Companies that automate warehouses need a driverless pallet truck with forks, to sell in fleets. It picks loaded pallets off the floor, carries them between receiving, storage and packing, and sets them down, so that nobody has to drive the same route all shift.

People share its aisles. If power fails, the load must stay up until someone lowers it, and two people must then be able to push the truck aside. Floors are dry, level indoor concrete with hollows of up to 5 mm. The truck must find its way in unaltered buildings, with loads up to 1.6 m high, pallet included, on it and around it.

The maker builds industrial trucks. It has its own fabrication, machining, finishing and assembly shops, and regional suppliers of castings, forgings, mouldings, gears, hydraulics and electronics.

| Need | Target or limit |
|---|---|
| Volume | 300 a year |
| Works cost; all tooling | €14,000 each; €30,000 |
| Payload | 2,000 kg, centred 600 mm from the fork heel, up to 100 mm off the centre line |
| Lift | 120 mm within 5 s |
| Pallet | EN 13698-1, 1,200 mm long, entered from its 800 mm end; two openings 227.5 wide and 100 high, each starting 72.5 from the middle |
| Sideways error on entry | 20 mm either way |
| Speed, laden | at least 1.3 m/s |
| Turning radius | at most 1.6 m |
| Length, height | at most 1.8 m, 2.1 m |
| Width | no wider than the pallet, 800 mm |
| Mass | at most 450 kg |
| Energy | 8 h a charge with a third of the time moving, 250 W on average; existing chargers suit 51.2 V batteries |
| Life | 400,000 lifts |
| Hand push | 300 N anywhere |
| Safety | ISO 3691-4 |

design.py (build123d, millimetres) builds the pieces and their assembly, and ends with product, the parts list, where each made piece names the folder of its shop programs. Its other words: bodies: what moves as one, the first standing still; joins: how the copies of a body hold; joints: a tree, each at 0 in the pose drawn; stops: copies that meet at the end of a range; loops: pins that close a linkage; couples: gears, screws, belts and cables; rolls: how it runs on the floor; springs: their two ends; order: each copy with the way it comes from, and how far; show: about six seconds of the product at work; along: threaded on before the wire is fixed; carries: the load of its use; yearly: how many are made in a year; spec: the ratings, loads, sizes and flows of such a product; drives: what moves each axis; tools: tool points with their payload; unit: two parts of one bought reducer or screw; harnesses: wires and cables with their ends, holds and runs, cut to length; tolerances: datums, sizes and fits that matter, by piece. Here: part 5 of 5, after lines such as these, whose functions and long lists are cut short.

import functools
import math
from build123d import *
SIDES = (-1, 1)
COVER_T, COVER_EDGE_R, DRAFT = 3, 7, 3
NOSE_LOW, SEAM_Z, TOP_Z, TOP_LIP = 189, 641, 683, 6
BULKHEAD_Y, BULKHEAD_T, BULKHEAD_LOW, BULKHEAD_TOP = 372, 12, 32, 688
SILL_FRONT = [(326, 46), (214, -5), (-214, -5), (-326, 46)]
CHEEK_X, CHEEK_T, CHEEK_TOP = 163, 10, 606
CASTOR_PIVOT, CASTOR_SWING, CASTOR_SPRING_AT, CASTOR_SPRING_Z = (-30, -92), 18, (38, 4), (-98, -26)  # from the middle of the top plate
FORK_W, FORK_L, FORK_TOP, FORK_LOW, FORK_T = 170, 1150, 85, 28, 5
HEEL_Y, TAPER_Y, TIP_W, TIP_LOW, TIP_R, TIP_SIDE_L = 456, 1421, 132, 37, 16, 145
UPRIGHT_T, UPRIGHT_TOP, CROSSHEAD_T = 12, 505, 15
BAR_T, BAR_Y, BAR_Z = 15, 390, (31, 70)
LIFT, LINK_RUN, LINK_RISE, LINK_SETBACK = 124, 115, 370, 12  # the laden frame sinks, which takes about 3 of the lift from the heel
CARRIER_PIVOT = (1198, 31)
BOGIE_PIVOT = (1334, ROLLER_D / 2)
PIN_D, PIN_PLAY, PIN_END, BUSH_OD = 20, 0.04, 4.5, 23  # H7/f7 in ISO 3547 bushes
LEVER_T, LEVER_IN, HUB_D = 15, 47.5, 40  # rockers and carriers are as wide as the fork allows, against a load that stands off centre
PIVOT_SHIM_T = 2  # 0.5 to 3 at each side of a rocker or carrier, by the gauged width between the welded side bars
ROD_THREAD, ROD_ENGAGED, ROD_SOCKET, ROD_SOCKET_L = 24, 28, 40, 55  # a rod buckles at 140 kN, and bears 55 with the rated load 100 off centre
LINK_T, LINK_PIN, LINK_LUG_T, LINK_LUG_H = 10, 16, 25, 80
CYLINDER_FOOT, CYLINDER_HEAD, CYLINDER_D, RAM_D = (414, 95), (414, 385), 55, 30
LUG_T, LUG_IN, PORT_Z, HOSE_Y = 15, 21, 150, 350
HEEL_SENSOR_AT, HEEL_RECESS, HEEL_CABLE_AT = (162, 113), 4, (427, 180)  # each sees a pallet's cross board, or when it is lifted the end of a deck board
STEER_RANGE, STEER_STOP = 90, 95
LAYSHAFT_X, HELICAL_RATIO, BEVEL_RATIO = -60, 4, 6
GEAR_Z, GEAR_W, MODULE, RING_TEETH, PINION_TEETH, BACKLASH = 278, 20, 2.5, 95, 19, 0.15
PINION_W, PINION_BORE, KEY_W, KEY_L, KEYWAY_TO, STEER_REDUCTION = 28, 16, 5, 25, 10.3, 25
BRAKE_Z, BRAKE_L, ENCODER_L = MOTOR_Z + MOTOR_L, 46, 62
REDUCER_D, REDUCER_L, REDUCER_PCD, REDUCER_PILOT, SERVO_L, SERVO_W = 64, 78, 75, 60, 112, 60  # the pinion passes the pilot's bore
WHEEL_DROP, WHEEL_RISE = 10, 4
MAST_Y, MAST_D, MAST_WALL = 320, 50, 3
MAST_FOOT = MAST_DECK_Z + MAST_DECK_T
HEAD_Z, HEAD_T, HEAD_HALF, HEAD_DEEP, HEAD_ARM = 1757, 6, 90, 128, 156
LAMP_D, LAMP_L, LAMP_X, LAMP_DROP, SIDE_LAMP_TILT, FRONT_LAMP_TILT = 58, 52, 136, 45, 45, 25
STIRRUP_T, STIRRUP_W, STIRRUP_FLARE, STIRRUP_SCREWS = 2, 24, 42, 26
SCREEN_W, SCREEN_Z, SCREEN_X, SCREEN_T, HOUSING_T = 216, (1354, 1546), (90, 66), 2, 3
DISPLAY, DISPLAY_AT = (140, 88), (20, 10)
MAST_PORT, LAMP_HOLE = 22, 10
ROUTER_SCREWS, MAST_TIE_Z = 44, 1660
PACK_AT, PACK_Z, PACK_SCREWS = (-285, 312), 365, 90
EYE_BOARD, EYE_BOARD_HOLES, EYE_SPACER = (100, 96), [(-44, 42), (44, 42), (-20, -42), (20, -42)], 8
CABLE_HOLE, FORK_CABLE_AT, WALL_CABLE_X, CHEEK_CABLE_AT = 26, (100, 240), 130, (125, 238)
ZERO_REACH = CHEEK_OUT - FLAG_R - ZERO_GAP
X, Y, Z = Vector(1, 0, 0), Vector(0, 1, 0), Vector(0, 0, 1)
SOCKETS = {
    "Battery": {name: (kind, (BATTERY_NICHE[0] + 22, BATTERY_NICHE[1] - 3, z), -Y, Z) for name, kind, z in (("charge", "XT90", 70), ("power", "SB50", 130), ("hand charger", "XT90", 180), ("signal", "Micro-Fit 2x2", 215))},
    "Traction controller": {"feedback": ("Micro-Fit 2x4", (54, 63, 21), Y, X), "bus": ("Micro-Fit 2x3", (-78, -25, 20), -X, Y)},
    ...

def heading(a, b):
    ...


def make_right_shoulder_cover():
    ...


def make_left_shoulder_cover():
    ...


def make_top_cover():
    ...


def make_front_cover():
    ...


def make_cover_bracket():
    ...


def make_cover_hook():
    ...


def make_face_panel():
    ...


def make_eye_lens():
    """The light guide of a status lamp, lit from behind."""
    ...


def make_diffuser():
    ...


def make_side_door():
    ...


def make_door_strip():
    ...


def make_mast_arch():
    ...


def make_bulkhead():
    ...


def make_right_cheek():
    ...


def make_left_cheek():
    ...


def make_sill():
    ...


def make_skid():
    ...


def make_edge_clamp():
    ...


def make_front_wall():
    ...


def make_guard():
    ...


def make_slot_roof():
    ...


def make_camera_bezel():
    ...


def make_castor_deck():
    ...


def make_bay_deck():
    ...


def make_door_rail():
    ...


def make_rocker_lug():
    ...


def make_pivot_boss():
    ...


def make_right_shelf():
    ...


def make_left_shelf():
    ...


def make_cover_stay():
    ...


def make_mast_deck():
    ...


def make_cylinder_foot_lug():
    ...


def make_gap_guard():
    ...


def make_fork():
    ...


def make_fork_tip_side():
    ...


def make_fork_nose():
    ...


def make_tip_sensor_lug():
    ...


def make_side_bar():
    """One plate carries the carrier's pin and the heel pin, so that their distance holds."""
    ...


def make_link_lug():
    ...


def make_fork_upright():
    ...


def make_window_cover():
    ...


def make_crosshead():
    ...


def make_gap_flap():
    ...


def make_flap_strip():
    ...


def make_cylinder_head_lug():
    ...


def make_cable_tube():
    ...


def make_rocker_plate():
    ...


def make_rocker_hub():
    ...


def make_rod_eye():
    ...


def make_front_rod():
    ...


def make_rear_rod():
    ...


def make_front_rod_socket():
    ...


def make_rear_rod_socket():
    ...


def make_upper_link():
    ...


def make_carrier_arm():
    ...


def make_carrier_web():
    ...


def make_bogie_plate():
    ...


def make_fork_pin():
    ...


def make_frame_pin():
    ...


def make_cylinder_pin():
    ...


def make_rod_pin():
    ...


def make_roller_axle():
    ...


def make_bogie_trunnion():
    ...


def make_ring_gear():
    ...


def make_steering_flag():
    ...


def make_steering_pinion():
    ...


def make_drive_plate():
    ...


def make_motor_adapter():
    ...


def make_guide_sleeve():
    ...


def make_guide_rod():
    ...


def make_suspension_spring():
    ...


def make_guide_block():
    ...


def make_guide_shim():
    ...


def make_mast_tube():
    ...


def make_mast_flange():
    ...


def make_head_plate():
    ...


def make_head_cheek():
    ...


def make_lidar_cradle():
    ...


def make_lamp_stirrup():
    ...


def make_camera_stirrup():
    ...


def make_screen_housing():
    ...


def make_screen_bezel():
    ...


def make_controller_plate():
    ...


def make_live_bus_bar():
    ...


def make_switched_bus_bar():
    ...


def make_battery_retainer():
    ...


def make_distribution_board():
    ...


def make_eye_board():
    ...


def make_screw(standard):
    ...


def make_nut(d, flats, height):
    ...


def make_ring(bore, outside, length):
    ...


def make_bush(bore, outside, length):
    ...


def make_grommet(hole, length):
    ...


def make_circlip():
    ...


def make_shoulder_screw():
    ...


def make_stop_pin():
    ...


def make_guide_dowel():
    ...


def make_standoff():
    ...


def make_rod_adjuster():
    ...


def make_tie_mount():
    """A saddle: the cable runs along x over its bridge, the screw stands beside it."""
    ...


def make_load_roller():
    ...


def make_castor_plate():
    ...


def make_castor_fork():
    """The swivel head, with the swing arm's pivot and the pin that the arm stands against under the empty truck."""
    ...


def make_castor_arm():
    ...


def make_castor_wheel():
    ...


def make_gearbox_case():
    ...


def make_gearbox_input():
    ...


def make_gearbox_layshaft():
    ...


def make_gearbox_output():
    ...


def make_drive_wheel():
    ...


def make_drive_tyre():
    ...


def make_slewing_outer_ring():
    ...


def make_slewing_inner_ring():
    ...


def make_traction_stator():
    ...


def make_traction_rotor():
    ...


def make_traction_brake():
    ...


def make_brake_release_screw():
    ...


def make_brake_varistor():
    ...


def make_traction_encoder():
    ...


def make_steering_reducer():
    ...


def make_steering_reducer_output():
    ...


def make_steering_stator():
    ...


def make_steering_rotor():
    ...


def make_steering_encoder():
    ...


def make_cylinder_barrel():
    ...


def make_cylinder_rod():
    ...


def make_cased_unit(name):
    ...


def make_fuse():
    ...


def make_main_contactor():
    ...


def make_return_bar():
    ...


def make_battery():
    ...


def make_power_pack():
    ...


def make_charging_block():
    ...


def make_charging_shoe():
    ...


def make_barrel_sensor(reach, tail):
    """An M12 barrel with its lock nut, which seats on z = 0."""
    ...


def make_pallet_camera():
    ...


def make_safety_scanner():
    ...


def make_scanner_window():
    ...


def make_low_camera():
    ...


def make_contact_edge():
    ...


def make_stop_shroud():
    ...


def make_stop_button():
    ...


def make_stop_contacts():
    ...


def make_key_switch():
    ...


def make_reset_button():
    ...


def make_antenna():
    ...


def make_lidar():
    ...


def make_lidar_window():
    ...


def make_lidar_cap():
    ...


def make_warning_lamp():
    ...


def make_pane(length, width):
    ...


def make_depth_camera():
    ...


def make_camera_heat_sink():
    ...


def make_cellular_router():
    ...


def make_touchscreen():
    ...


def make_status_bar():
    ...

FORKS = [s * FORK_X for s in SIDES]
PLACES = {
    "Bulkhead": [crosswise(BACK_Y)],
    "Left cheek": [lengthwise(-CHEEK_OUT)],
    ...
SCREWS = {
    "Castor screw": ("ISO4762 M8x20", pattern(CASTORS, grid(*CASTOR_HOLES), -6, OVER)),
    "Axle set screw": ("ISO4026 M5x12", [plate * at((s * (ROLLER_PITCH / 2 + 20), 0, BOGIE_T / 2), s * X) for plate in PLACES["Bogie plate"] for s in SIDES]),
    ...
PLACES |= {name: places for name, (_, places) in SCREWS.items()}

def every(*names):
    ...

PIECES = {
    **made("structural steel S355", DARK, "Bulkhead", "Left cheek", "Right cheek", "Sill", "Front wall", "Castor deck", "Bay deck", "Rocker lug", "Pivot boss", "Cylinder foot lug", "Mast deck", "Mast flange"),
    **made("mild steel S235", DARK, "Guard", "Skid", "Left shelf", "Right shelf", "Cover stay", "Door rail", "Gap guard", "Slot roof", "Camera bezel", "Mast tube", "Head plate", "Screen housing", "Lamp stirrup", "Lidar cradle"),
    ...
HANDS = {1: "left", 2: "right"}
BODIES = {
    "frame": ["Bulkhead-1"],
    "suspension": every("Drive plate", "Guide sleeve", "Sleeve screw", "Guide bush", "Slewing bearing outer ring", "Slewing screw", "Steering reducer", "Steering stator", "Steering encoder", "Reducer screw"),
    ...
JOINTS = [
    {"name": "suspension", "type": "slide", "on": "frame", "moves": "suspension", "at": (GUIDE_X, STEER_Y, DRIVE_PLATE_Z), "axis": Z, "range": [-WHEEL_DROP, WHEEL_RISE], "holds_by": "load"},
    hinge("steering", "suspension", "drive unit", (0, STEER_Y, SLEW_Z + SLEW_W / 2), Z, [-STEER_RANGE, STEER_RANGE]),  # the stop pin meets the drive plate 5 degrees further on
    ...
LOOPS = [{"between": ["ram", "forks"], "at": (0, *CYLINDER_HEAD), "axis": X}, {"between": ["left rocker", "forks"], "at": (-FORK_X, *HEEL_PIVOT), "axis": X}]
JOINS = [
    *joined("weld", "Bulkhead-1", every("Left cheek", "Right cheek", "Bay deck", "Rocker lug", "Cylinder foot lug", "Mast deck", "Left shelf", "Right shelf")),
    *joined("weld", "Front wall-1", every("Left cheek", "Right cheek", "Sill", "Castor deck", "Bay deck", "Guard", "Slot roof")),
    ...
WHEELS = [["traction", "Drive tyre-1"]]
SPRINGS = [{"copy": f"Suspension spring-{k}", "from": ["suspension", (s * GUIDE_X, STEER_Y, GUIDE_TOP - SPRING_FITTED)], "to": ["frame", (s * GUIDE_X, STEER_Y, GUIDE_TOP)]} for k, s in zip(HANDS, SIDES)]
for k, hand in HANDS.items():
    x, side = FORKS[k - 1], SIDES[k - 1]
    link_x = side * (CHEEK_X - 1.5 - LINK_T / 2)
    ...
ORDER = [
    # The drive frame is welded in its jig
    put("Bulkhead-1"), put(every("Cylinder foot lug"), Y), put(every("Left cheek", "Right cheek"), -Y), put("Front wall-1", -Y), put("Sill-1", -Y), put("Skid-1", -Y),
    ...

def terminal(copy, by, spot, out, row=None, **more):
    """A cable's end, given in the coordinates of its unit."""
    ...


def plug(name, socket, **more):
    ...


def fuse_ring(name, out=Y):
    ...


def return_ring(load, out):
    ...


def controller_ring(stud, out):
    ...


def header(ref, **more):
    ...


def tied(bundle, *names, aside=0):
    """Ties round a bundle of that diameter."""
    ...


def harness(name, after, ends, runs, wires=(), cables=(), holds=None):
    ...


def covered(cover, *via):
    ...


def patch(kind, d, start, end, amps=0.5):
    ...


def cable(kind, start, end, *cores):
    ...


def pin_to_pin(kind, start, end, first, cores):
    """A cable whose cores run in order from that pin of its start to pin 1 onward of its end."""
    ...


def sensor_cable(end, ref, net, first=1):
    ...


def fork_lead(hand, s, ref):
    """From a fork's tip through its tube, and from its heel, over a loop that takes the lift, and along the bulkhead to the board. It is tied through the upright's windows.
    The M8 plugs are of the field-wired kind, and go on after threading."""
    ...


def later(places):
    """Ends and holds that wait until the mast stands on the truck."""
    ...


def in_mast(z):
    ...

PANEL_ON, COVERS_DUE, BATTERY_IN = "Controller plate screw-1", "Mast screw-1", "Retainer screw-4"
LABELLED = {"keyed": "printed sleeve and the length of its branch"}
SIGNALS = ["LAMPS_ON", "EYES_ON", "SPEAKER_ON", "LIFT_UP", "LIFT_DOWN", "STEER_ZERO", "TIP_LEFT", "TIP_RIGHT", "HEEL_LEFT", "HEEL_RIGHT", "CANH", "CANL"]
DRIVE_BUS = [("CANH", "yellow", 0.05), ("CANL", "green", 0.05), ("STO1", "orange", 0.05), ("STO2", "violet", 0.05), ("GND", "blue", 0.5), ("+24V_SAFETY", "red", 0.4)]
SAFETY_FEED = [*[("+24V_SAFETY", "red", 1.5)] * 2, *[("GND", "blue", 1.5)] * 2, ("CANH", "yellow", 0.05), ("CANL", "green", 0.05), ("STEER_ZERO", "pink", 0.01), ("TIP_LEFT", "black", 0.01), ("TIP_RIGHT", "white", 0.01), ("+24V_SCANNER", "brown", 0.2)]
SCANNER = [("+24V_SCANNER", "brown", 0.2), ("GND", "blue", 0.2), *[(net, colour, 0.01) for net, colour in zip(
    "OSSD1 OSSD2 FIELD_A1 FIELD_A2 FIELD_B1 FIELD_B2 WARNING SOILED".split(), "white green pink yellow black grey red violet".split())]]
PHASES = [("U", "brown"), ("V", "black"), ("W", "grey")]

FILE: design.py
# Rails
#   BAT+    51.2 V, 50 A driving, 110 A for seconds: battery, main fuse 80 A, live bus bar; the charging shoes have their own switched port
#   DRIVE+  51.2 V behind the main contactor: traction 35 A, 87 at peak (fuse 60), steering 10 A (fuse 15), pump 28 A (fuse 40), which is only released at standstill
#           precharged from the control fuse through 33 ohm and the steering fuse, before the contactor closes
#   +24V    converter, 8 A, from the control fuse 10 A; blade fuses on the board for computer, safety circuit, scanner, mast, face and sensors
#           it enters the board by a JST VH plug (J1); the computer's branch leaves by a single-row Micro-Fit (J2), so the two can't be swapped
# Loads
#   traction motor, encoder          traction controller, Traction motor loop
#   brake, second encoder channel    safety controller, Traction motor loop; the brake has its own cable and plug, a relay contact in each pole and a varistor at its coil
#   steering motor, encoder          steering driver, Steering motor lead; the second channel goes to the safety controller
#   both drivers' logic, STO         safety controller, Panel loom; the logic stays on through a trip
#   contactor, mirror contact, precharge   safety controller, Panel loom; a welded contactor bars the reset
#   pump motor                       its start contactor, Pump cable
#   start coil, lowering valve, pressure switch   safety controller, Pack control
#   stop buttons, reset              safety controller, two channels in series, Top loom; a trip drops the brake and opens the contactor and both STO lines
#   scanner, contact edge            safety controller, a lead each; it picks the scanner's field by speed and steering angle, and allows 0.3 m/s forks first or pivoting
#   key switch                       the battery's BMS, Top loom
#   zero and tip sensors             safety controller and computer by way of the board; Sensor loom, fork leads, Safety feed
#   heel sensors                     computer by way of the board, fork leads; no lift until both see the pallet home, and a stop if one loses it
#   lift switches                    computer by way of the board, Sensor loom
#   lamps, eyes, speaker             the board's three MOSFETs; Mast loom, Eye feed, Top loom
#   lidar, router, screen, cameras   computer, Ethernet and USB; router and screen take their power over Ethernet
#   status bar                       the screen's USB header, Status bar lead
HARNESSES = [
    harness("Lift hose", "Frame pin-3",
            {"pack": terminal("Power pack-1", "fitting", (73, HOSE_Y - PACK_AT[1], 0), X), "cylinder": terminal("Cylinder barrel-1", "fitting", (-30, HOSE_Y - CYLINDER_FOOT[0], PORT_Z - CYLINDER_FOOT[1]), -X)},
            [["pack", 312, (-165, HOSE_Y, 345), (-146, HOSE_Y, 290), (-120, HOSE_Y - 6, 225), (-80, HOSE_Y, 162), "cylinder"]], cables=[{"kind": "hydraulic hose 11x6, 225 bar", "d": 11, "from": "pack", "to": "cylinder"}]),
    harness("Battery cable", PANEL_ON, {"battery": plug("Battery", "power", after=BATTERY_IN), "fuse": fuse_ring("Main fuse", X), "return": return_ring("battery", X)},
            [covered("sleeve", "battery", 245, (300, 125, 325), (235, 112, 302), (206, 84, 294), "fuse"), covered("sleeve", "battery", 250, (300, 125, 345), (235, 112, 326), (206, 84, 324), (185, 62, 347), "return")],
            [["BAT+", "battery.1", "fuse.1", "16 mm2 red flex", 50], ["BAT-", "battery.2", "return.1", "16 mm2 black flex", 50]]),
    harness("Charging cable", BATTERY_IN, {"shoes": terminal("Charging block-1", "lead", (0, 0, 0), -Z), "battery": plug("Battery", "charge")},
            [covered("sleeve", "shoes", 185, (310, 320, 140), (275, 290, 175), "charging", 320, (270, 135, 182), (282, 102, 215), (305, 118, 270), "battery")],
            [["CHARGE+", "shoes.1", "battery.1", "6 mm2 red flex", 28], ["CHARGE-", "shoes.2", "battery.2", "6 mm2 black flex", 28]], holds=tied(9.5, "charging")),
    harness("Traction feed", PANEL_ON, {"fuse": fuse_ring("Traction fuse"), "stud": controller_ring("B+", -Y)}, [["fuse", 90, (-30, 40, 360), "stud"]], [["TRACTION+", "fuse.1", "stud.1", "16 mm2 red flex", 35]]),
    harness("Traction return", PANEL_ON, {"return": return_ring("traction", X), "stud": controller_ring("B-", -Y)}, [["return", 115, (50, 50, 345), (80, 37, 362), "stud"]], [["BAT-", "return.1", "stud.1", "16 mm2 black flex", 35]]),
    harness("Steering feed", PANEL_ON, {"fuse": fuse_ring("Steering fuse"), "driver": plug("Steering driver", "supply"), "return": return_ring("steering", X)},
            [["fuse", 90, "driver"], ["driver", 52, "return"]], [["STEERING+", "fuse.1", "driver.2", "2.5 mm2 red", 10], ["BAT-", "return.1", "driver.1", "2.5 mm2 black", 10]]),
    harness("Pump cable", PANEL_ON,
            {"fuse": fuse_ring("Pump fuse", -X), "return": return_ring("pump", -Y), **{pole: terminal("Power pack-1", "ring M6", (s * 22, -66, 164), -Y, Z) for pole, s in (("minus", -1), ("plus", 1))}},
            [covered("sleeve", "fuse", 200, (-195, 62, 296), (-210, 92, 312), "pump"), ["return", 125, (-216, 86, 322), (-222, 103, 345), "pump"], ["pump", 230, (-245, 125, 485), (-263, 190, 528), "plus"], ["pump", 245, (-255, 125, 485), (-303, 190, 528), "minus"]],
            [["PUMP+", "fuse.1", "plus.1", "10 mm2 red flex", 28], ["BAT-", "return.1", "minus.1", "10 mm2 black flex", 28]], holds=tied(11, "pump")),
    harness("Panel loom", PANEL_ON,
            {"safety": plug("Safety controller", "drives"), "coil": plug("Main contactor", "coil"), "traction": plug("Traction controller", "bus", **LABELLED), "steering": plug("Steering driver", "bus", **LABELLED),
             "fuse": fuse_ring("Control fuse"), "converter": plug("Converter", "in", **LABELLED), "return": return_ring("converter", Y),
             "precharge": plug("Precharge unit", "io"), "link": fuse_ring("Steering fuse", Vector(-0.8, 0.6))},
            [covered("sleeve", "safety", 190, (-250, 130, 305), (-198, 100, 285), (-190, 70, 312), "panel left"), ["panel left", 65, "panel middle", 85, "panel right", 135, (60, 64, 330), "fuse"], ["panel left", 90, (-190, 56, 350), "converter"], ["converter", 38, "return"],
             ["panel middle", 105, (-45, 64, 320), "coil"], covered("twisted", "panel middle", 120, (-66, 62, 350), (-66, 62, 395), "traction"), covered("twisted", "traction", 75, "steering"),
             covered("sleeve", "panel right", 205, (70, 68, 334), (122, 56, 368), "precharge"), ["link", 85, (-128, 62, 320), "panel middle"]],
            [["CONTROL+", "fuse.1", "converter.1", "1.5 mm2 red", 4.5], ["BAT-", "return.1", "converter.2", "1.5 mm2 black", 4.5],
             ["CONTROL+", "fuse.1", "precharge.1", "AWG16 red", 1.6], ["STEERING+", "precharge.2", "link.1", "2.5 mm2 orange", 1.6],
             *[[net, f"{a}.{pin}", f"{b}.{pin}", f"AWG22 {colour}", amps] for a, b in (("safety", "traction"), ("traction", "steering")) for pin, (net, colour, amps) in enumerate(DRIVE_BUS, 1)],
             ["COIL+", "safety.7", "coil.1", "AWG22 red", 0.3], ["COIL-", "safety.8", "coil.2", "AWG22 blue", 0.3],
             ["MIRROR_OUT", "safety.9", "coil.3", "AWG22 white", 0.02], ["MIRROR_IN", "safety.10", "coil.4", "AWG22 grey", 0.02],
             ["PRECHARGE+", "safety.11", "precharge.3", "AWG22 brown", 0.05], ["PRECHARGE-", "safety.12", "precharge.4", "AWG22 black", 0.05]], holds=tied(8, "panel left", "panel middle") | tied(5.5, "panel right")),
    harness("Board feed", PANEL_ON, {"converter": plug("Converter", "out", **LABELLED), "J1": header("J1", **LABELLED)}, [covered("sleeve", "converter", 140, (-218, 70, 548), (-220, 100, 550), (-226, 128, 522), "J1")],
            [["+24V", "converter.1", "J1.1", "AWG16 red", 7], ["GND", "converter.2", "J1.2", "AWG16 blue", 7]]),
    harness("Safety feed", "Board screw-1", {"J4": header("J4"), "safety": plug("Safety controller", "supply")}, [covered("twisted", "J4", 120, (-240, 158, 412), (-258, 168, 388), "safety")],
            [[net, f"J4.{pin}", f"safety.{pin}", f"AWG22 {colour}", amps] for pin, (net, colour, amps) in enumerate(SAFETY_FEED, 1)]),
    harness("Pack control", "Board screw-1", {"safety": plug("Safety controller", "pack"), "pack": plug("Power pack", "control")}, [covered("sleeve", "safety", 245, (-280, 215, 330), (-292, 190, 380), (-288, 192, 460), "pack")],
            [[net, f"safety.{pin}", f"pack.{pin}", f"AWG22 {colour}", amps]
             for pin, (net, colour, amps) in enumerate([("PUMP_START", "orange", 0.4), ("LOWER", "violet", 0.8), ("GND", "blue", 0.8), ("+24V_SAFETY", "red", 0.01), ("LADEN", "white", 0.01)], 1)]),
    harness("Traction motor loop", PANEL_ON,
            {"motor": terminal("Traction encoder-1", "lead", (42, 18, ENCODER_L - 14), Y), "feedback": plug("Traction controller", "feedback"), "safety": plug("Safety controller", "traction"), "brake": plug("Safety controller", "brake"),
             **{phase: controller_ring(phase, Y) for phase, _ in PHASES}},
            [covered("braid", "motor", 392, (15, 285, 622), (-50, 285, 618), (-100, 225, 610), (-95, 140, 598), "motor loop"), covered("braid", "motor loop", 155, (35, 102, 590), (52, 70, 580), "phases"),
             ["phases", 65, "U"], ["phases", 53, "V"], ["phases", 65, "W"], ["motor loop", 190, (50, 100, 590), (82, 68, 562), "feedback"],
             ["motor loop", 170, (28, 108, 560), (0, 100, 521), "encoders high", 135, (-105, 99, 505), "encoders low", 325, (-130, 108, 385), (-168, 114, 376), (-250, 128, 376), (-280, 180, 372), "safety"],
             ["encoders low", 280, (-130, 106, 385), (-168, 110, 372), (-245, 112, 356), (-268, 145, 346), "brake"]],
            [[f"TRACTION_{phase}", f"motor.{pin}", f"{phase}.1", f"10 mm2 {colour} flex", 33] for pin, (phase, colour) in enumerate(PHASES, 1)],
            [pin_to_pin("6x0.14 screened robot cable", "motor", "feedback", 4,
                        [("ENCODER+", "brown", 0.1), ("ENCODER-", "white", 0.1), ("SIN+", "green", 0.01), ("SIN-", "yellow", 0.01), ("COS+", "grey", 0.01), ("COS-", "pink", 0.01)]),
             pin_to_pin("4x0.14 screened robot cable", "motor", "safety", 10, [("SPEED+", "brown", 0.05), ("SPEED-", "white", 0.05), ("SPEED_A", "green", 0.01), ("SPEED_B", "yellow", 0.01)]),
             pin_to_pin("2x0.5 robot cable", "motor", "brake", 14, [("BRAKE+", "brown", 0.6), ("BRAKE-", "blue", 0.6)])],
            {**tied(17, "motor loop"), **tied(8, "encoders high"), **tied(8, "encoders low", aside=4), "phases": {"at": (55, 46, 545), "along": Z}}),
    harness("Steering motor lead", PANEL_ON,
            {"servo": terminal("Steering encoder-1", "lead", (-14, -SERVO_W / 2 - 7, 13), -Y), "motor": plug("Steering driver", "motor"),
             "feedback": plug("Steering driver", "feedback", **LABELLED), "safety": plug("Safety controller", "steering", **LABELLED)},
            [covered("braid", "servo", 185, (-120, 225, 520), "steering"), covered("braid", "steering", 150, (-138, 88, 568), (-136, 60, 552), "motor"), ["steering", 160, (-126, 92, 570), (-110, 61, 548), "feedback"],
             ["steering", 145, (-140, 108, 525), "encoders low", 295, (-134, 108, 380), (-168, 114, 368), (-245, 126, 364), (-268, 165, 364), "safety"]],
            [[f"STEERING_{phase}", f"servo.{pin}", f"motor.{pin}", f"1.5 mm2 {colour} flex", 10] for pin, (phase, colour) in enumerate(PHASES, 1)],
            [pin_to_pin("4x0.14 screened robot cable", "servo", end, first, [(f"ANGLE{n}+", "brown", 0.05), (f"ANGLE{n}-", "white", 0.05), (f"DATA{n}+", "green", 0.01), (f"DATA{n}-", "yellow", 0.01)])
             for n, end, first in ((1, "feedback", 4), (2, "safety", 8))], tied(10.5, "steering") | tied(5, "encoders low", aside=-2.6)),
    harness("Scanner lead", "Scanner screw-1", {"safety": plug("Safety controller", "scanner"), "scan": plug("Safety scanner", "io")},
            [["safety", 220, (-262, 170, 295), (-205, 105, 256), (-192, 74, 262), "scanner", 160, (-144, 48, 260), (-122, 26, 220), "scan"]],
            cables=[pin_to_pin("10x0.14 cable", "safety", "scan", 1, SCANNER)], holds=tied(5.4, "scanner")),
    harness("Contact edge lead", "Contact edge-1", {"safety": plug("Safety controller", "edge"), "strip": terminal("Contact edge-1", "lead", (-WALL_CABLE_X, SILL_FRONT[1][1], 0), Y)},
            [["safety", 370, (-262, 236, 355), (-262, 222, 295), (-240, 170, 262), (-205, 130, 240), (-168, 125, 238), (-142, 95, 215), "edge", 175, (-134, 80, 115), (-130, 62, 97), (-130, 32, 68), "strip"]],
            cables=[pin_to_pin("2x0.25 cable", "safety", "strip", 1, [("EDGE1", "brown", 0.01), ("EDGE2", "white", 0.01)])], holds=tied(4.8, "edge")),
    harness("Top loom", COVERS_DUE,
            {"safety": plug("Safety controller", "stops"), "J7": header("J7", **LABELLED), "speaker": plug("Speaker", "in"), "battery": plug("Battery", "signal", after=BATTERY_IN, **LABELLED),
             **{hand: terminal(f"Emergency stop contacts-{k}", *SOCKETS["Emergency stop contacts"]["io"], **LABELLED) for k, hand in HANDS.items()},
             "key": terminal("Key switch-1", "spade 2.8", (0, 0, -28), -Z, X, pitch=8), "reset": terminal("Reset button-1", "spade 2.8", (0, 0, -20), -Z, X, pitch=6)},
            [["safety", 170, (-250, 138, 396), (-210, 104, 455), "riser"], ["J7", 65, (-215, 115, 468), "riser"], ["left", 160, (-290, 120, 515), (-230, 104, 535), "riser"],
             ["riser", 125, (-198, 90, 552), (-185, 70, 538), "top left", 140, "top middle", 170, "top right", 130, (188, 68, 545), (196, 92, 570), "right front", 115, "right rear"],
             ["top right", 65, "speaker"], covered("sleeve", "right front", 215, (200, 148, 577), (230, 128, 566), (265, 122, 515), (292, 122, 505), "right"), covered("sleeve", "right front", 305, (198, 146, 573), (222, 122, 555), (280, 118, 465), (320, 140, 432), "battery"),
             ["right rear", 130, (190, 272, 595), (186, 295, 630), "reset"], ["right rear", 165, (192, 275, 595), (184, 325, 640), "key"]],
            [*[[f"STOP{n}_{leg}", a, b, f"AWG22 {colour}", 0.02] for n, colour in ((1, "orange"), (2, "violet"))
               for leg, a, b in (("OUT", f"safety.{2 * n - 1}", f"left.{2 * n - 1}"), ("LINK", f"left.{2 * n}", f"right.{2 * n - 1}"), ("IN", f"right.{2 * n}", f"safety.{2 * n}"))],
             ["RESET_OUT", "safety.5", "reset.1", "AWG22 white", 0.02], ["RESET_IN", "reset.2", "safety.6", "AWG22 grey", 0.02],
             ["KEY_OUT", "battery.1", "key.1", "AWG22 brown", 0.02], ["KEY_IN", "key.2", "battery.2", "AWG22 pink", 0.02],
             ["BMS_CANH", "safety.7", "battery.3", "AWG24 yellow", 0.05], ["BMS_CANL", "safety.8", "battery.4", "AWG24 green", 0.05],
             ["+24V_FACE", "J7.1", "speaker.1", "AWG24 red", 0.2], ["SPEAKER", "J7.2", "speaker.2", "AWG24 black", 0.2]],
            holds=tied(6.5, "riser", "top left", "top middle", "top right", "right front", "right rear")),
    harness("Sensor loom", "Board screw-1",
            {**{ref: header(ref, **LABELLED) for ref in ("J8", "J9", "J10")}, "down": terminal("Lift switch-1", "lead", (0, 0, 20), Z), "up": terminal("Lift switch-2", "lead", (0, 0, 20), Z),
             "zero": terminal("Steering zero switch-1", "lead", (0, 0, 14), Z)},
            [["zero", 130, (-206, 240, 250), (-188, 282, 268), "sensors low", 120, "sensors high"], ["up", 185, (-214, 326, 538), (-192, 280, 475), "sensors high"], ["down", 140, (-214, 326, 476), (-190, 280, 460), "sensors high"],
             *[["sensors high", length, (-205, 262, z - 2), (-224, 232, z), ref] for ref, z, length in (("J8", 481, 145), ("J9", 467, 130), ("J10", 455, 120))]],
            cables=[sensor_cable("up", "J8", "LIFT_UP"), sensor_cable("down", "J9", "LIFT_DOWN"), sensor_cable("zero", "J10", "STEER_ZERO")], holds=tied(3.5, "sensors low") | tied(7.5, "sensors high")),
    fork_lead("left", -1, "J11"),
    fork_lead("right", 1, "J12"),
    harness("Computer loom", "Board screw-1", {"supply": plug("Computer", "supply"), "io": plug("Computer", "io"), "J2": header("J2", **LABELLED), "J3": header("J3")},
            [["supply", 135, (20, 360, 556), "computer"], ["io", 105, "computer"], covered("braid", "computer", 210, (-120, 335, 558), (-150, 275, 562), (-180, 250, 570), "board"),
             ["board", 115, (-215, 168, 555), "J2"], ["board", 120, (-205, 180, 565), (-222, 192, 535), "J3"]],
            [["+24V_COMPUTER", "J2.1", "supply.1", "AWG20 red", 2.5], ["GND", "J2.2", "supply.2", "AWG20 blue", 2.5],
             *[[net, f"J3.{pin}", f"io.{pin}", f"AWG24 {colour}", 0.02] for pin, (net, colour) in enumerate(zip(SIGNALS, "brown orange violet grey white pink black blue red brown yellow green".split()), 1)]], holds=tied(7, "computer", "board")),

    harness("Mast loom", "Router screw-1",
            {"router": terminal("Cellular router-1", "RJ45", (17, -17, 22), Z, X), "depth": plug("Depth camera", "usb"),
             "lidar": terminal("Lidar-1", "M8 4", (10, -10, 0), -Z), "lidar supply": terminal("Lidar-1", "M8 3", (-10, -10, 0), -Z),
             "screen": terminal("Touchscreen-1", "RJ45", (-DISPLAY_AT[0], 6, -SCREEN_T - 18), -Z, X), **{f"lamp {n}": terminal(f"Warning lamp-{n}", "M5 3", (0, 0, -LAMP_L / 2), -Z) for n in (1, 2, 3)},
             **later({"J5": header("J5"), **{f"{name} port": plug("Computer", name, **LABELLED) for name in ("lidar", "router", "screen", "depth")}})},
            [["lidar", 144, "head"], ["lidar supply", 144, "head"], ["router", 155, (20, 308, 1774), (13, 322, 1750), "head"], ["depth", 115, (0, 296, 1731), (0, 314, 1712), "head"], ["lamp 3", 235, (-12, 250, 1780), (-18, 298, 1773), (-14, 322, 1750), "head"],
             *[[f"lamp {n}", 175, (s * 85, MAST_Y, 1743), (s * 24, MAST_Y, 1738), (s * 6, MAST_Y + 4, 1718), "head"] for n, s in zip(HANDS, SIDES)],
             {**covered("braid", "head", 281, (0, MAST_Y + 10, 1570), (0, MAST_Y + 4, 1470), "middle", 730.5, *[(0, MAST_Y, z) for z in range(1260, 700, -120)], "foot"), "dressed": True},  # hangs straight from its tie
             ["screen", 105, (24, MAST_Y, 1460), (3, MAST_Y, 1435), "middle"],
             *[["foot", 135, f"{name} port"] for name in ("lidar", "router", "screen", "depth")], covered("braid", "foot", 140, (-25, 340, 595), "mast", 187, (-135, 330, 578), (-168, 282, 574), "board", 175, (-205, 165, 572), (-245, 180, 520), "J5")],
            cables=[*[patch("Cat6 slim patch cable", 3.8, name, f"{name} port", 0.3) for name in ("lidar", "router", "screen")], patch("USB cable", 4, "depth", "depth port", 0.8),
                    cable("2x0.25 cable", "J5", "lidar supply", ("+24V_MAST", 1, 1, "brown", 0.4), ("GND", 2, 3, "blue", 0.4)),
                    *[cable("2x0.14 cable", "J5", f"lamp {n}", ("+24V_MAST", 2 * n + 1, 1, "brown", 0.2), ("LAMPS", 2 * n + 2, 3, "blue", 0.2)) for n in (1, 2, 3)]],
            holds={"head": {"tie": "Mast tube-1", "at": (0, MAST_Y + 14.5, MAST_TIE_Z), "along": Z}, "middle": in_mast(1380), "foot": in_mast(650), **later(tied(10, "mast") | tied(10, "board", aside=6))}),
    harness("Status bar lead", "Status bar-1", {"bar": terminal("Status bar-1", "lead", (0, 0, -SCREEN_T - 6), -Z), "screen": terminal("Touchscreen-1", "JST PH 4", (-50, 0, -SCREEN_T - 18), -Z, Y)}, [covered("twisted", "bar", 75, "screen")],
            [[net, f"bar.{pin}", f"screen.{pin}", f"AWG26 {colour}", 0.2] for pin, (net, colour) in enumerate([("+5V", "red"), ("USB-", "white"), ("USB+", "green"), ("GND", "black")], 1)]),
    *[harness(f"{hand.title()} antenna lead", COVERS_DUE, {"antenna": terminal(f"Antenna-{k}", "SMA", (0, 0, -16), -Z), "port": plug("Computer", hand)},
              [["antenna", 190, (85 * SIDES[k - 1], 325, 600), "port"]], cables=[patch("coax", 1.8, "antenna", "port", 0.01)]) for k, hand in HANDS.items()],
    harness("Pallet camera lead", "Pallet camera screw-1", {"camera": plug("Pallet camera", "usb"), "port": plug("Computer", "pallet", **LABELLED)}, [["camera", 115, (105, 356, 605), "port"]], cables=[patch("USB cable", 4, "camera", "port")]),
    harness("Low camera lead", "Low camera screw-1", {"camera": plug("Low camera", "usb"), "port": plug("Computer", "low", **LABELLED)},
            [["camera", 295, (108, 30, 98), (130, 65, 98), (148, 112, 140), "camera low", 118, "camera middle", 118, "camera high", 165, (155, 150, 550), "camera rear", 145, (125, 300, 580), "port"]],
            cables=[patch("USB cable", 4, "camera", "port")], holds=tied(4, "camera low", "camera middle", "camera high", "camera rear")),
    *[harness(name, after, {"a": a, "b": {"board": f"Eye board-{k}", "ref": "J1", "out": Z}}, [covered("twisted", "a", *way, "b")], [["+24V_FACE", "a.1", "b.1", "AWG24 red", 0.05], ["EYES", "a.2", "b.2", "AWG24 black", 0.05]])
      for k, name, after, a, way in ((1, "Eye feed", COVERS_DUE, header("J6", **LABELLED), [255, (-222, 118, 510), (-208, 95, 562), (-170, 45, 585)]),
                                     (2, "Eye link", "Eye board screw-1", {"board": "Eye board-1", "ref": "J2", "out": Z}, [170, (-45, 16, 580), (45, 16, 580)]))],
]


def raised(height):
    """The cylinder's stroke, with the bogies lying level on the floor."""
    swing = heading(CARRIER_PIVOT, BOGIE_PIVOT) + math.degrees(math.asin((CARRIER_PIVOT[1] + height - BOGIE_PIVOT[1]) / math.dist(CARRIER_PIVOT, BOGIE_PIVOT)))
    return {"lift": height, "left bogie": swing, "right bogie": swing}


def placed(name, piece):
    return [place * piece for place in PLACES[name]]


if __name__ == "__main__":
    assembly = Compound(children=[
        *placed("Bulkhead", make_bulkhead()),  # Bulkhead
        *placed("Left cheek", make_left_cheek()),  # Left cheek
        *placed("Right cheek", make_right_cheek()),  # Right cheek
        *placed("Sill", make_sill()),  # Sill
        *placed("Skid", make_skid()),  # Skid
        *placed("Edge clamp", make_edge_clamp()),  # Edge clamp
        *placed("Front wall", make_front_wall()),  # Front wall
        *placed("Slot roof", make_slot_roof()),  # Slot roof
        *placed("Castor deck", make_castor_deck()),  # Castor deck
        *placed("Bay deck", make_bay_deck()),  # Bay deck
        *placed("Rocker lug", make_rocker_lug()),  # Rocker lug
        *placed("Pivot boss", make_pivot_boss()),  # Pivot boss
        *placed("Door rail", make_door_rail()),  # Door rail
        *placed("Gap guard", make_gap_guard()),  # Gap guard
        *placed("Cylinder foot lug", make_cylinder_foot_lug()),  # Cylinder foot lug
        *placed("Cover stay", make_cover_stay()),  # Cover stay
        *placed("Mast deck", make_mast_deck()),  # Mast deck
        *placed("Guard", make_guard()),  # Guard
        *placed("Left shelf", make_left_shelf()),  # Left shelf
        *placed("Right shelf", make_right_shelf()),  # Right shelf
        *placed("Left shoulder cover", make_left_shoulder_cover()),  # Left shoulder cover
        *placed("Right shoulder cover", make_right_shoulder_cover()),  # Right shoulder cover
        *placed("Front cover", make_front_cover()),  # Front cover
        *placed("Top cover", make_top_cover()),  # Top cover
        *placed("Mast arch", make_mast_arch()),  # Mast arch
        *placed("Head plate", make_head_plate()),  # Head plate
        *placed("Screen housing", make_screen_housing()),  # Screen housing
        *placed("Screen bezel", make_screen_bezel()),  # Screen bezel
        *placed("Side door", make_side_door()),  # Side door
        *placed("Door strip", make_door_strip()),  # Door strip
        *placed("Cover bracket", make_cover_bracket()),  # Cover bracket
        *placed("Cover hook", make_cover_hook()),  # Cover hook
        *placed("Face panel", make_face_panel()),  # Face panel
        *placed("Eye lens", make_eye_lens()),  # Eye lens
        *placed("Diffuser", make_diffuser()),  # Diffuser
        *placed("Eye board", make_eye_board()),  # Eye board
        *placed("Eye spacer", make_ring(3.2, 6, EYE_SPACER)),  # Eye spacer
        *placed("Top spacer", make_ring(5.3, 12, TOP_Z - COVER_T - MAST_FOOT)),  # Top spacer
        *placed("Camera bezel", make_camera_bezel()),  # Camera bezel
        *placed("Contact edge", make_contact_edge()),  # Contact edge
        *placed("Fork", make_fork()),  # Fork
        *placed("Fork nose", make_fork_nose()),  # Fork nose
        *placed("Fork tip side", make_fork_tip_side()),  # Fork tip side
        *placed("Side bar", make_side_bar()),  # Side bar
        *placed("Fork upright", make_fork_upright()),  # Fork upright
        *placed("Window cover", make_window_cover()),  # Window cover
        *placed("Crosshead", make_crosshead()),  # Crosshead
        *placed("Link lug", make_link_lug()),  # Link lug
        *placed("Gap flap", make_gap_flap()),  # Gap flap
        *placed("Flap strip", make_flap_strip()),  # Flap strip
        *placed("Cylinder head lug", make_cylinder_head_lug()),  # Cylinder head lug
        *placed("Cable tube", make_cable_tube()),  # Cable tube
        *placed("Tip sensor lug", make_tip_sensor_lug()),  # Tip sensor lug
        *placed("Tip sensor", make_barrel_sensor(FORK_T, 40)),  # Tip sensor
        *placed("Heel sensor", make_barrel_sensor(UPRIGHT_T - HEEL_RECESS, 22)),  # Heel sensor
        *placed("Heel grommet", make_grommet(LAMP_HOLE, BAR_T + 1)),  # Heel grommet
        *placed("Rocker plate", make_rocker_plate()),  # Rocker plate
        *placed("Rocker hub", make_rocker_hub()),  # Rocker hub
        *placed("Pivot shim", make_ring(20.1, 28, PIVOT_SHIM_T)),  # Pivot shim
        *placed("Rod eye", make_rod_eye()),  # Rod eye
        *placed("Front rod", make_front_rod()),  # Front rod
        *placed("Front rod socket", make_front_rod_socket()),  # Front rod socket
        *placed("Rod adjuster", make_rod_adjuster()),  # Rod adjuster
        *placed("Left-hand lock nut", make_nut(ROD_THREAD, 36, 12)),  # Left-hand lock nut
        *placed("Lock nut", make_nut(ROD_THREAD, 36, 12)),  # Lock nut
        *placed("Rear rod socket", make_rear_rod_socket()),  # Rear rod socket
        *placed("Rear rod", make_rear_rod()),  # Rear rod
        *placed("Carrier arm", make_carrier_arm()),  # Carrier arm
        *placed("Carrier web", make_carrier_web()),  # Carrier web
        *placed("Bogie plate", make_bogie_plate()),  # Bogie plate
        *placed("Bogie trunnion", make_bogie_trunnion()),  # Bogie trunnion
        *placed("Roller axle", make_roller_axle()),  # Roller axle
        *placed("Load roller", make_load_roller()),  # Load roller
        *placed("Roller bearing inner ring", make_ring(20, 28.6, 14)),  # Roller bearing inner ring
        *placed("Roller bearing outer ring", make_ring(28.7, 47, 14)),  # Roller bearing outer ring
        *placed("Roller shim", make_ring(20.1, 28, 1)),  # Roller shim
        *placed("Upper link", make_upper_link()),  # Upper link
        *placed("Link bush", make_bush(LINK_PIN, LINK_PIN + 2, LINK_T)),  # Link bush
        *placed("Link bolt", make_shoulder_screw()),  # Link bolt
        *placed("Link nut", make_nut(12, 18, 6)),  # Link nut
        *placed("Short bush", make_bush(PIN_D, BUSH_OD, LEVER_T)),  # Short bush
        *placed("Long bush", make_bush(PIN_D, BUSH_OD, 20)),  # Long bush
        *placed("Fork pin", make_fork_pin()),  # Fork pin
        *placed("Frame pin", make_frame_pin()),  # Frame pin
        *placed("Cylinder pin", make_cylinder_pin()),  # Cylinder pin
        *placed("Rod pin", make_rod_pin()),  # Rod pin
        *placed("Circlip", make_circlip()),  # Circlip
        *placed("Cylinder barrel", make_cylinder_barrel()),  # Cylinder barrel
        *placed("Cylinder rod", make_cylinder_rod()),  # Cylinder rod
        *placed("Castor plate", make_castor_plate()),  # Castor plate
        *placed("Castor fork", make_castor_fork()),  # Castor fork
        *placed("Castor arm", make_castor_arm()),  # Castor arm
        *placed("Castor spring", make_ring(12, 20, CASTOR_SPRING_Z[1] - CASTOR_SPRING_Z[0])),  # Castor spring
        *placed("Castor wheel", make_castor_wheel()),  # Castor wheel
        *placed("Drive plate", make_drive_plate()),  # Drive plate
        *placed("Guide sleeve", make_guide_sleeve()),  # Guide sleeve
        *placed("Guide bush", make_bush(PIN_D, BUSH_OD, 25)),  # Guide bush
        *placed("Guide rod", make_guide_rod()),  # Guide rod
        *placed("Suspension spring", make_suspension_spring()),  # Suspension spring
        *placed("Guide block", make_guide_block()),  # Guide block
        *placed("Guide shim", make_guide_shim()),  # Guide shim
        *placed("Guide dowel", make_guide_dowel()),  # Guide dowel
        *placed("Slewing bearing outer ring", make_slewing_outer_ring()),  # Slewing bearing outer ring
        *placed("Slewing bearing inner ring", make_slewing_inner_ring()),  # Slewing bearing inner ring
        *placed("Ring gear", make_ring_gear()),  # Ring gear
        *placed("Stop pin", make_stop_pin()),  # Stop pin
        *placed("Steering flag", make_steering_flag()),  # Steering flag
        *placed("Motor adapter", make_motor_adapter()),  # Motor adapter
        *placed("Gearbox case", make_gearbox_case()),  # Gearbox case
        *placed("Gearbox input", make_gearbox_input()),  # Gearbox input
        *placed("Gearbox layshaft", make_gearbox_layshaft()),  # Gearbox layshaft
        *placed("Gearbox output", make_gearbox_output()),  # Gearbox output
        *placed("Drive wheel", make_drive_wheel()),  # Drive wheel
        *placed("Drive tyre", make_drive_tyre()),  # Drive tyre
        *placed("Traction stator", make_traction_stator()),  # Traction stator
        *placed("Traction rotor", make_traction_rotor()),  # Traction rotor
        *placed("Traction brake", make_traction_brake()),  # Traction brake
        *placed("Brake disc", make_ring(22, 102, 9)),  # Brake disc
        *placed("Brake release screw", make_brake_release_screw()),  # Brake release screw
        *placed("Brake varistor", make_brake_varistor()),  # Brake varistor
        *placed("Traction encoder", make_traction_encoder()),  # Traction encoder
        *placed("Steering reducer", make_steering_reducer()),  # Steering reducer
        *placed("Steering reducer output", make_steering_reducer_output()),  # Steering reducer output
        *placed("Steering stator", make_steering_stator()),  # Steering stator
        *placed("Steering rotor", make_steering_rotor()),  # Steering rotor
        *placed("Steering encoder", make_steering_encoder()),  # Steering encoder
        *placed("Steering pinion", make_steering_pinion()),  # Steering pinion
        *placed("Pinion washer", make_ring(5.3, 24, 2)),  # Pinion washer
        *placed("Mast tube", make_mast_tube()),  # Mast tube
        *placed("Mast flange", make_mast_flange()),  # Mast flange
        *placed("Head cheek", make_head_cheek()),  # Head cheek
        *placed("Lidar cradle", make_lidar_cradle()),  # Lidar cradle
        *placed("Lidar", make_lidar()),  # Lidar
        *placed("Lidar window", make_lidar_window()),  # Lidar window
        *placed("Lidar cap", make_lidar_cap()),  # Lidar cap
        *placed("Cellular router", make_cellular_router()),  # Cellular router
        *placed("Lamp stirrup", make_lamp_stirrup()),  # Lamp stirrup
        *placed("Warning lamp", make_warning_lamp()),  # Warning lamp
        *placed("Warning lamp lens", make_pane(44, 28)),  # Warning lamp lens
        *placed("Camera stirrup", make_camera_stirrup()),  # Camera stirrup
        *placed("Depth camera", make_depth_camera()),  # Depth camera
        *placed("Depth camera window", make_pane(96, 14)),  # Depth camera window
        *placed("Camera heat sink", make_camera_heat_sink()),  # Camera heat sink
        *placed("Touchscreen", make_touchscreen()),  # Touchscreen
        *placed("Status bar", make_status_bar()),  # Status bar
        *placed("Antenna", make_antenna()),  # Antenna
        *placed("Antenna nut", make_nut(12, 15, 2)),  # Antenna nut
        *placed("Controller plate", make_controller_plate()),  # Controller plate
        *placed("Traction controller", make_cased_unit("Traction controller")),  # Traction controller
        *placed("Steering driver", make_cased_unit("Steering driver")),  # Steering driver
        *placed("Converter", make_cased_unit("Converter")),  # Converter
        *placed("Speaker", make_cased_unit("Speaker")),  # Speaker
        *placed("Precharge unit", make_cased_unit("Precharge unit")),  # Precharge unit
        *placed("Safety controller", make_cased_unit("Safety controller")),  # Safety controller
        *placed("Computer", make_cased_unit("Computer")),  # Computer
        *placed("Main fuse", make_fuse()),  # Main fuse
        *placed("Control fuse", make_fuse()),  # Control fuse
        *placed("Traction fuse", make_fuse()),  # Traction fuse
        *placed("Steering fuse", make_fuse()),  # Steering fuse
        *placed("Pump fuse", make_fuse()),  # Pump fuse
        *placed("Main contactor", make_main_contactor()),  # Main contactor
        *placed("Switched bus bar", make_switched_bus_bar()),  # Switched bus bar
        *placed("Live bus bar", make_live_bus_bar()),  # Live bus bar
        *placed("Bus nut", make_nut(6, 10, 5.2)),  # Bus nut
        *placed("Return bar", make_return_bar()),  # Return bar
        *placed("Distribution board", make_distribution_board()),  # Distribution board
        *placed("Standoff", make_standoff()),  # Standoff
        *placed("Battery", make_battery()),  # Battery
        *placed("Battery retainer", make_battery_retainer()),  # Battery retainer
        *placed("Power pack", make_power_pack()),  # Power pack
        *placed("Charging block", make_charging_block()),  # Charging block
        *placed("Charging shoe", make_charging_shoe()),  # Charging shoe
        *placed("Lift switch", make_barrel_sensor(CHEEK_T, 20)),  # Lift switch
        *placed("Steering zero switch", make_barrel_sensor(ZERO_REACH, 70 - ZERO_REACH)),  # Steering zero switch
        *placed("Pallet camera", make_pallet_camera()),  # Pallet camera
        *placed("Safety scanner", make_safety_scanner()),  # Safety scanner
        *placed("Scanner window", make_scanner_window()),  # Scanner window
        *placed("Low camera", make_low_camera()),  # Low camera
        *placed("Stop shroud", make_stop_shroud()),  # Stop shroud
        *placed("Emergency stop button", make_stop_button()),  # Emergency stop button
        *placed("Emergency stop contacts", make_stop_contacts()),  # Emergency stop contacts
        *placed("Emergency stop nut", make_ring(22, 29, 6)),  # Emergency stop nut
        *placed("Key switch", make_key_switch()),  # Key switch
        *placed("Key switch nut", make_nut(19, 22, 3)),  # Key switch nut
        *placed("Reset button", make_reset_button()),  # Reset button
        *placed("Reset button nut", make_nut(12, 15, 2)),  # Reset button nut
        *placed("Grommet", make_grommet(CABLE_HOLE, BULKHEAD_T)),  # Grommet
        *placed("Lamp grommet", make_grommet(LAMP_HOLE, HEAD_T + STIRRUP_T + 1)),  # Lamp grommet
        *placed("Mast grommet", make_grommet(MAST_PORT, 3 * MAST_WALL)),  # Mast grommet
        *placed("Tie mount", make_tie_mount()),  # Tie mount
        *placed("Castor screw", make_screw(SCREWS["Castor screw"][0])),  # Castor screw
        *placed("Axle set screw", make_screw(SCREWS["Axle set screw"][0])),  # Axle set screw
        *placed("Rod pin set screw", make_screw(SCREWS["Rod pin set screw"][0])),  # Rod pin set screw
        *placed("Wheel screw", make_screw(SCREWS["Wheel screw"][0])),  # Wheel screw
        *placed("Slewing screw", make_screw(SCREWS["Slewing screw"][0])),  # Slewing screw
        *placed("Gearbox screw", make_screw(SCREWS["Gearbox screw"][0])),  # Gearbox screw
        *placed("Motor screw", make_screw(SCREWS["Motor screw"][0])),  # Motor screw
        *placed("Reducer screw", make_screw(SCREWS["Reducer screw"][0])),  # Reducer screw
        *placed("Flag screw", make_screw(SCREWS["Flag screw"][0])),  # Flag screw
        *placed("Pinion screw", make_screw(SCREWS["Pinion screw"][0])),  # Pinion screw
        *placed("Guide rod screw", make_screw(SCREWS["Guide rod screw"][0])),  # Guide rod screw
        *placed("Guide block screw", make_screw(SCREWS["Guide block screw"][0])),  # Guide block screw
        *placed("Sleeve screw", make_screw(SCREWS["Sleeve screw"][0])),  # Sleeve screw
        *placed("Gap guard screw", make_screw(SCREWS["Gap guard screw"][0])),  # Gap guard screw
        *placed("Flap screw", make_screw(SCREWS["Flap screw"][0])),  # Flap screw
        *placed("Window cover screw", make_screw(SCREWS["Window cover screw"][0])),  # Window cover screw
        *placed("Power pack screw", make_screw(SCREWS["Power pack screw"][0])),  # Power pack screw
        *placed("Charging block screw", make_screw(SCREWS["Charging block screw"][0])),  # Charging block screw
        *placed("Retainer screw", make_screw(SCREWS["Retainer screw"][0])),  # Retainer screw
        *placed("Controller plate screw", make_screw(SCREWS["Controller plate screw"][0])),  # Controller plate screw
        *placed("Unit screw", make_screw(SCREWS["Unit screw"][0])),  # Unit screw
        *placed("Switchgear screw", make_screw(SCREWS["Switchgear screw"][0])),  # Switchgear screw
        *placed("Board screw", make_screw(SCREWS["Board screw"][0])),  # Board screw
        *placed("Eye board screw", make_screw(SCREWS["Eye board screw"][0])),  # Eye board screw
        *placed("Pallet camera screw", make_screw(SCREWS["Pallet camera screw"][0])),  # Pallet camera screw
        *placed("Scanner screw", make_screw(SCREWS["Scanner screw"][0])),  # Scanner screw
        *placed("Low camera screw", make_screw(SCREWS["Low camera screw"][0])),  # Low camera screw
        *placed("Camera bezel screw", make_screw(SCREWS["Camera bezel screw"][0])),  # Camera bezel screw
        *placed("Edge clamp screw", make_screw(SCREWS["Edge clamp screw"][0])),  # Edge clamp screw
        *placed("Mast screw", make_screw(SCREWS["Mast screw"][0])),  # Mast screw
        *placed("Head cheek screw", make_screw(SCREWS["Head cheek screw"][0])),  # Head cheek screw
        *placed("Cradle screw", make_screw(SCREWS["Cradle screw"][0])),  # Cradle screw
        *placed("Lidar screw", make_screw(SCREWS["Lidar screw"][0])),  # Lidar screw
        *placed("Router screw", make_screw(SCREWS["Router screw"][0])),  # Router screw
        *placed("Stirrup screw", make_screw(SCREWS["Stirrup screw"][0])),  # Stirrup screw
        *placed("Tilt screw", make_screw(SCREWS["Tilt screw"][0])),  # Tilt screw
        *placed("Screen screw", make_screw(SCREWS["Screen screw"][0])),  # Screen screw
        *placed("Front cover screw", make_screw(SCREWS["Front cover screw"][0])),  # Front cover screw
        *placed("Shoulder cover screw", make_screw(SCREWS["Shoulder cover screw"][0])),  # Shoulder cover screw
        *placed("Arch screw", make_screw(SCREWS["Arch screw"][0])),  # Arch screw
        *placed("Door screw", make_screw(SCREWS["Door screw"][0])),  # Door screw
        *placed("Top cover screw", make_screw(SCREWS["Top cover screw"][0])),  # Top cover screw
        *placed("Arch top screw", make_screw(SCREWS["Arch top screw"][0])),  # Arch top screw
        *placed("Tie mount screw", make_screw(SCREWS["Tie mount screw"][0])),  # Tie mount screw
    ])

product = {
    "name": "Autonomous pallet forklift robot",
    "yearly": 300,
    "pieces": PIECES,
    "bodies": BODIES,
    "joins": JOINS,
    "joints": JOINTS,
    "loops": LOOPS,
    "stops": [{"joint": "suspension", "at": -WHEEL_DROP, "between": ["Drive plate-1", "Guide block-1"]},
              {"joint": "suspension", "at": WHEEL_RISE, "between": ["Guide sleeve-1", "Guide block-3"]},
              *[{"joint": "lift", "at": end, "between": ["Cylinder rod-1", "Cylinder barrel-1"]} for end in (0, LIFT)]],
    "couples": [
        {"follows": "layshaft", "drive": "traction", "ratio": BEVEL_RATIO, "between": ["Gearbox layshaft-1", "Gearbox output-1"], "unit": True},
        {"follows": "traction rotor", "drive": "layshaft", "ratio": -HELICAL_RATIO, "between": ["Gearbox input-1", "Gearbox layshaft-1"], "unit": True},
        {"follows": "steering pinion", "drive": "steering", "ratio": -RING_TEETH / PINION_TEETH, "between": ["Steering pinion-1", "Ring gear-1"]},
        {"follows": "steering rotor", "drive": "steering pinion", "ratio": STEER_REDUCTION, "between": ["Steering rotor-1", "Steering reducer output-1"], "unit": True},
    ],
    "springs": SPRINGS,
    "rolls": {"along": -Y, "wheels": WHEELS, "driven_by": "traction"},
    "drives": [
        {"joint": "traction", "by": ["Traction stator-1", "Traction rotor-1"], "rated": 105, "peak": 260, "speed": 750, "brake": True},  # 4.8 N m x 24 x 0.92; 1.5 m/s
        {"joint": "steering", "by": ["Steering stator-1", "Steering rotor-1"], "rated": 135, "peak": 270, "speed": 90, "brake": False},  # 1.27 N m x 125 x 0.85
        {"joint": "lift", "by": ["Cylinder barrel-1", "Cylinder rod-1"], "rated": 25000, "peak": 28600, "speed": 31, "brake": True},  # 45 mm bore, 180 bar, 3 l/min; no brake holds it but the closed valves
    ],
    "tools": [{"on": f"Fork-{k}", "at": (x, HEEL_Y + 600, FORK_TOP), "payload_kg": 1000} for k, x in zip(HANDS, FORKS)],
    "carries": [{"on": every("Fork"), "newtons": 19620}],
    "order": ORDER,
    "harnesses": HARNESSES,
    "tolerances": {"together": [["Left cheek", "Guide block"], ["Right cheek", "Guide block"]]},
    "show": [
        {"light": True, "seconds": 0.4},
        {"move": {"traction": -300}, "seconds": 1.4},
        *[{"move": raised(LIFT * k / 6), "seconds": 0.25, "steady": True} for k in range(1, 7)],
        {"move": {"traction": 150}, "seconds": 1.6},
        {"move": {"steering": STEER_RANGE}, "seconds": 0.9},
        {"move": {"steering": 0}, "seconds": 0.9},
        *[{"move": raised(LIFT * k / 6), "seconds": 0.2, "steady": True} for k in range(5, -1, -1)],
    ],
    "spec": {"size": [730, 1621, 1900], "grams": 388000, "volts": 51.2, "watts": 250, "run_hours": 8},
}
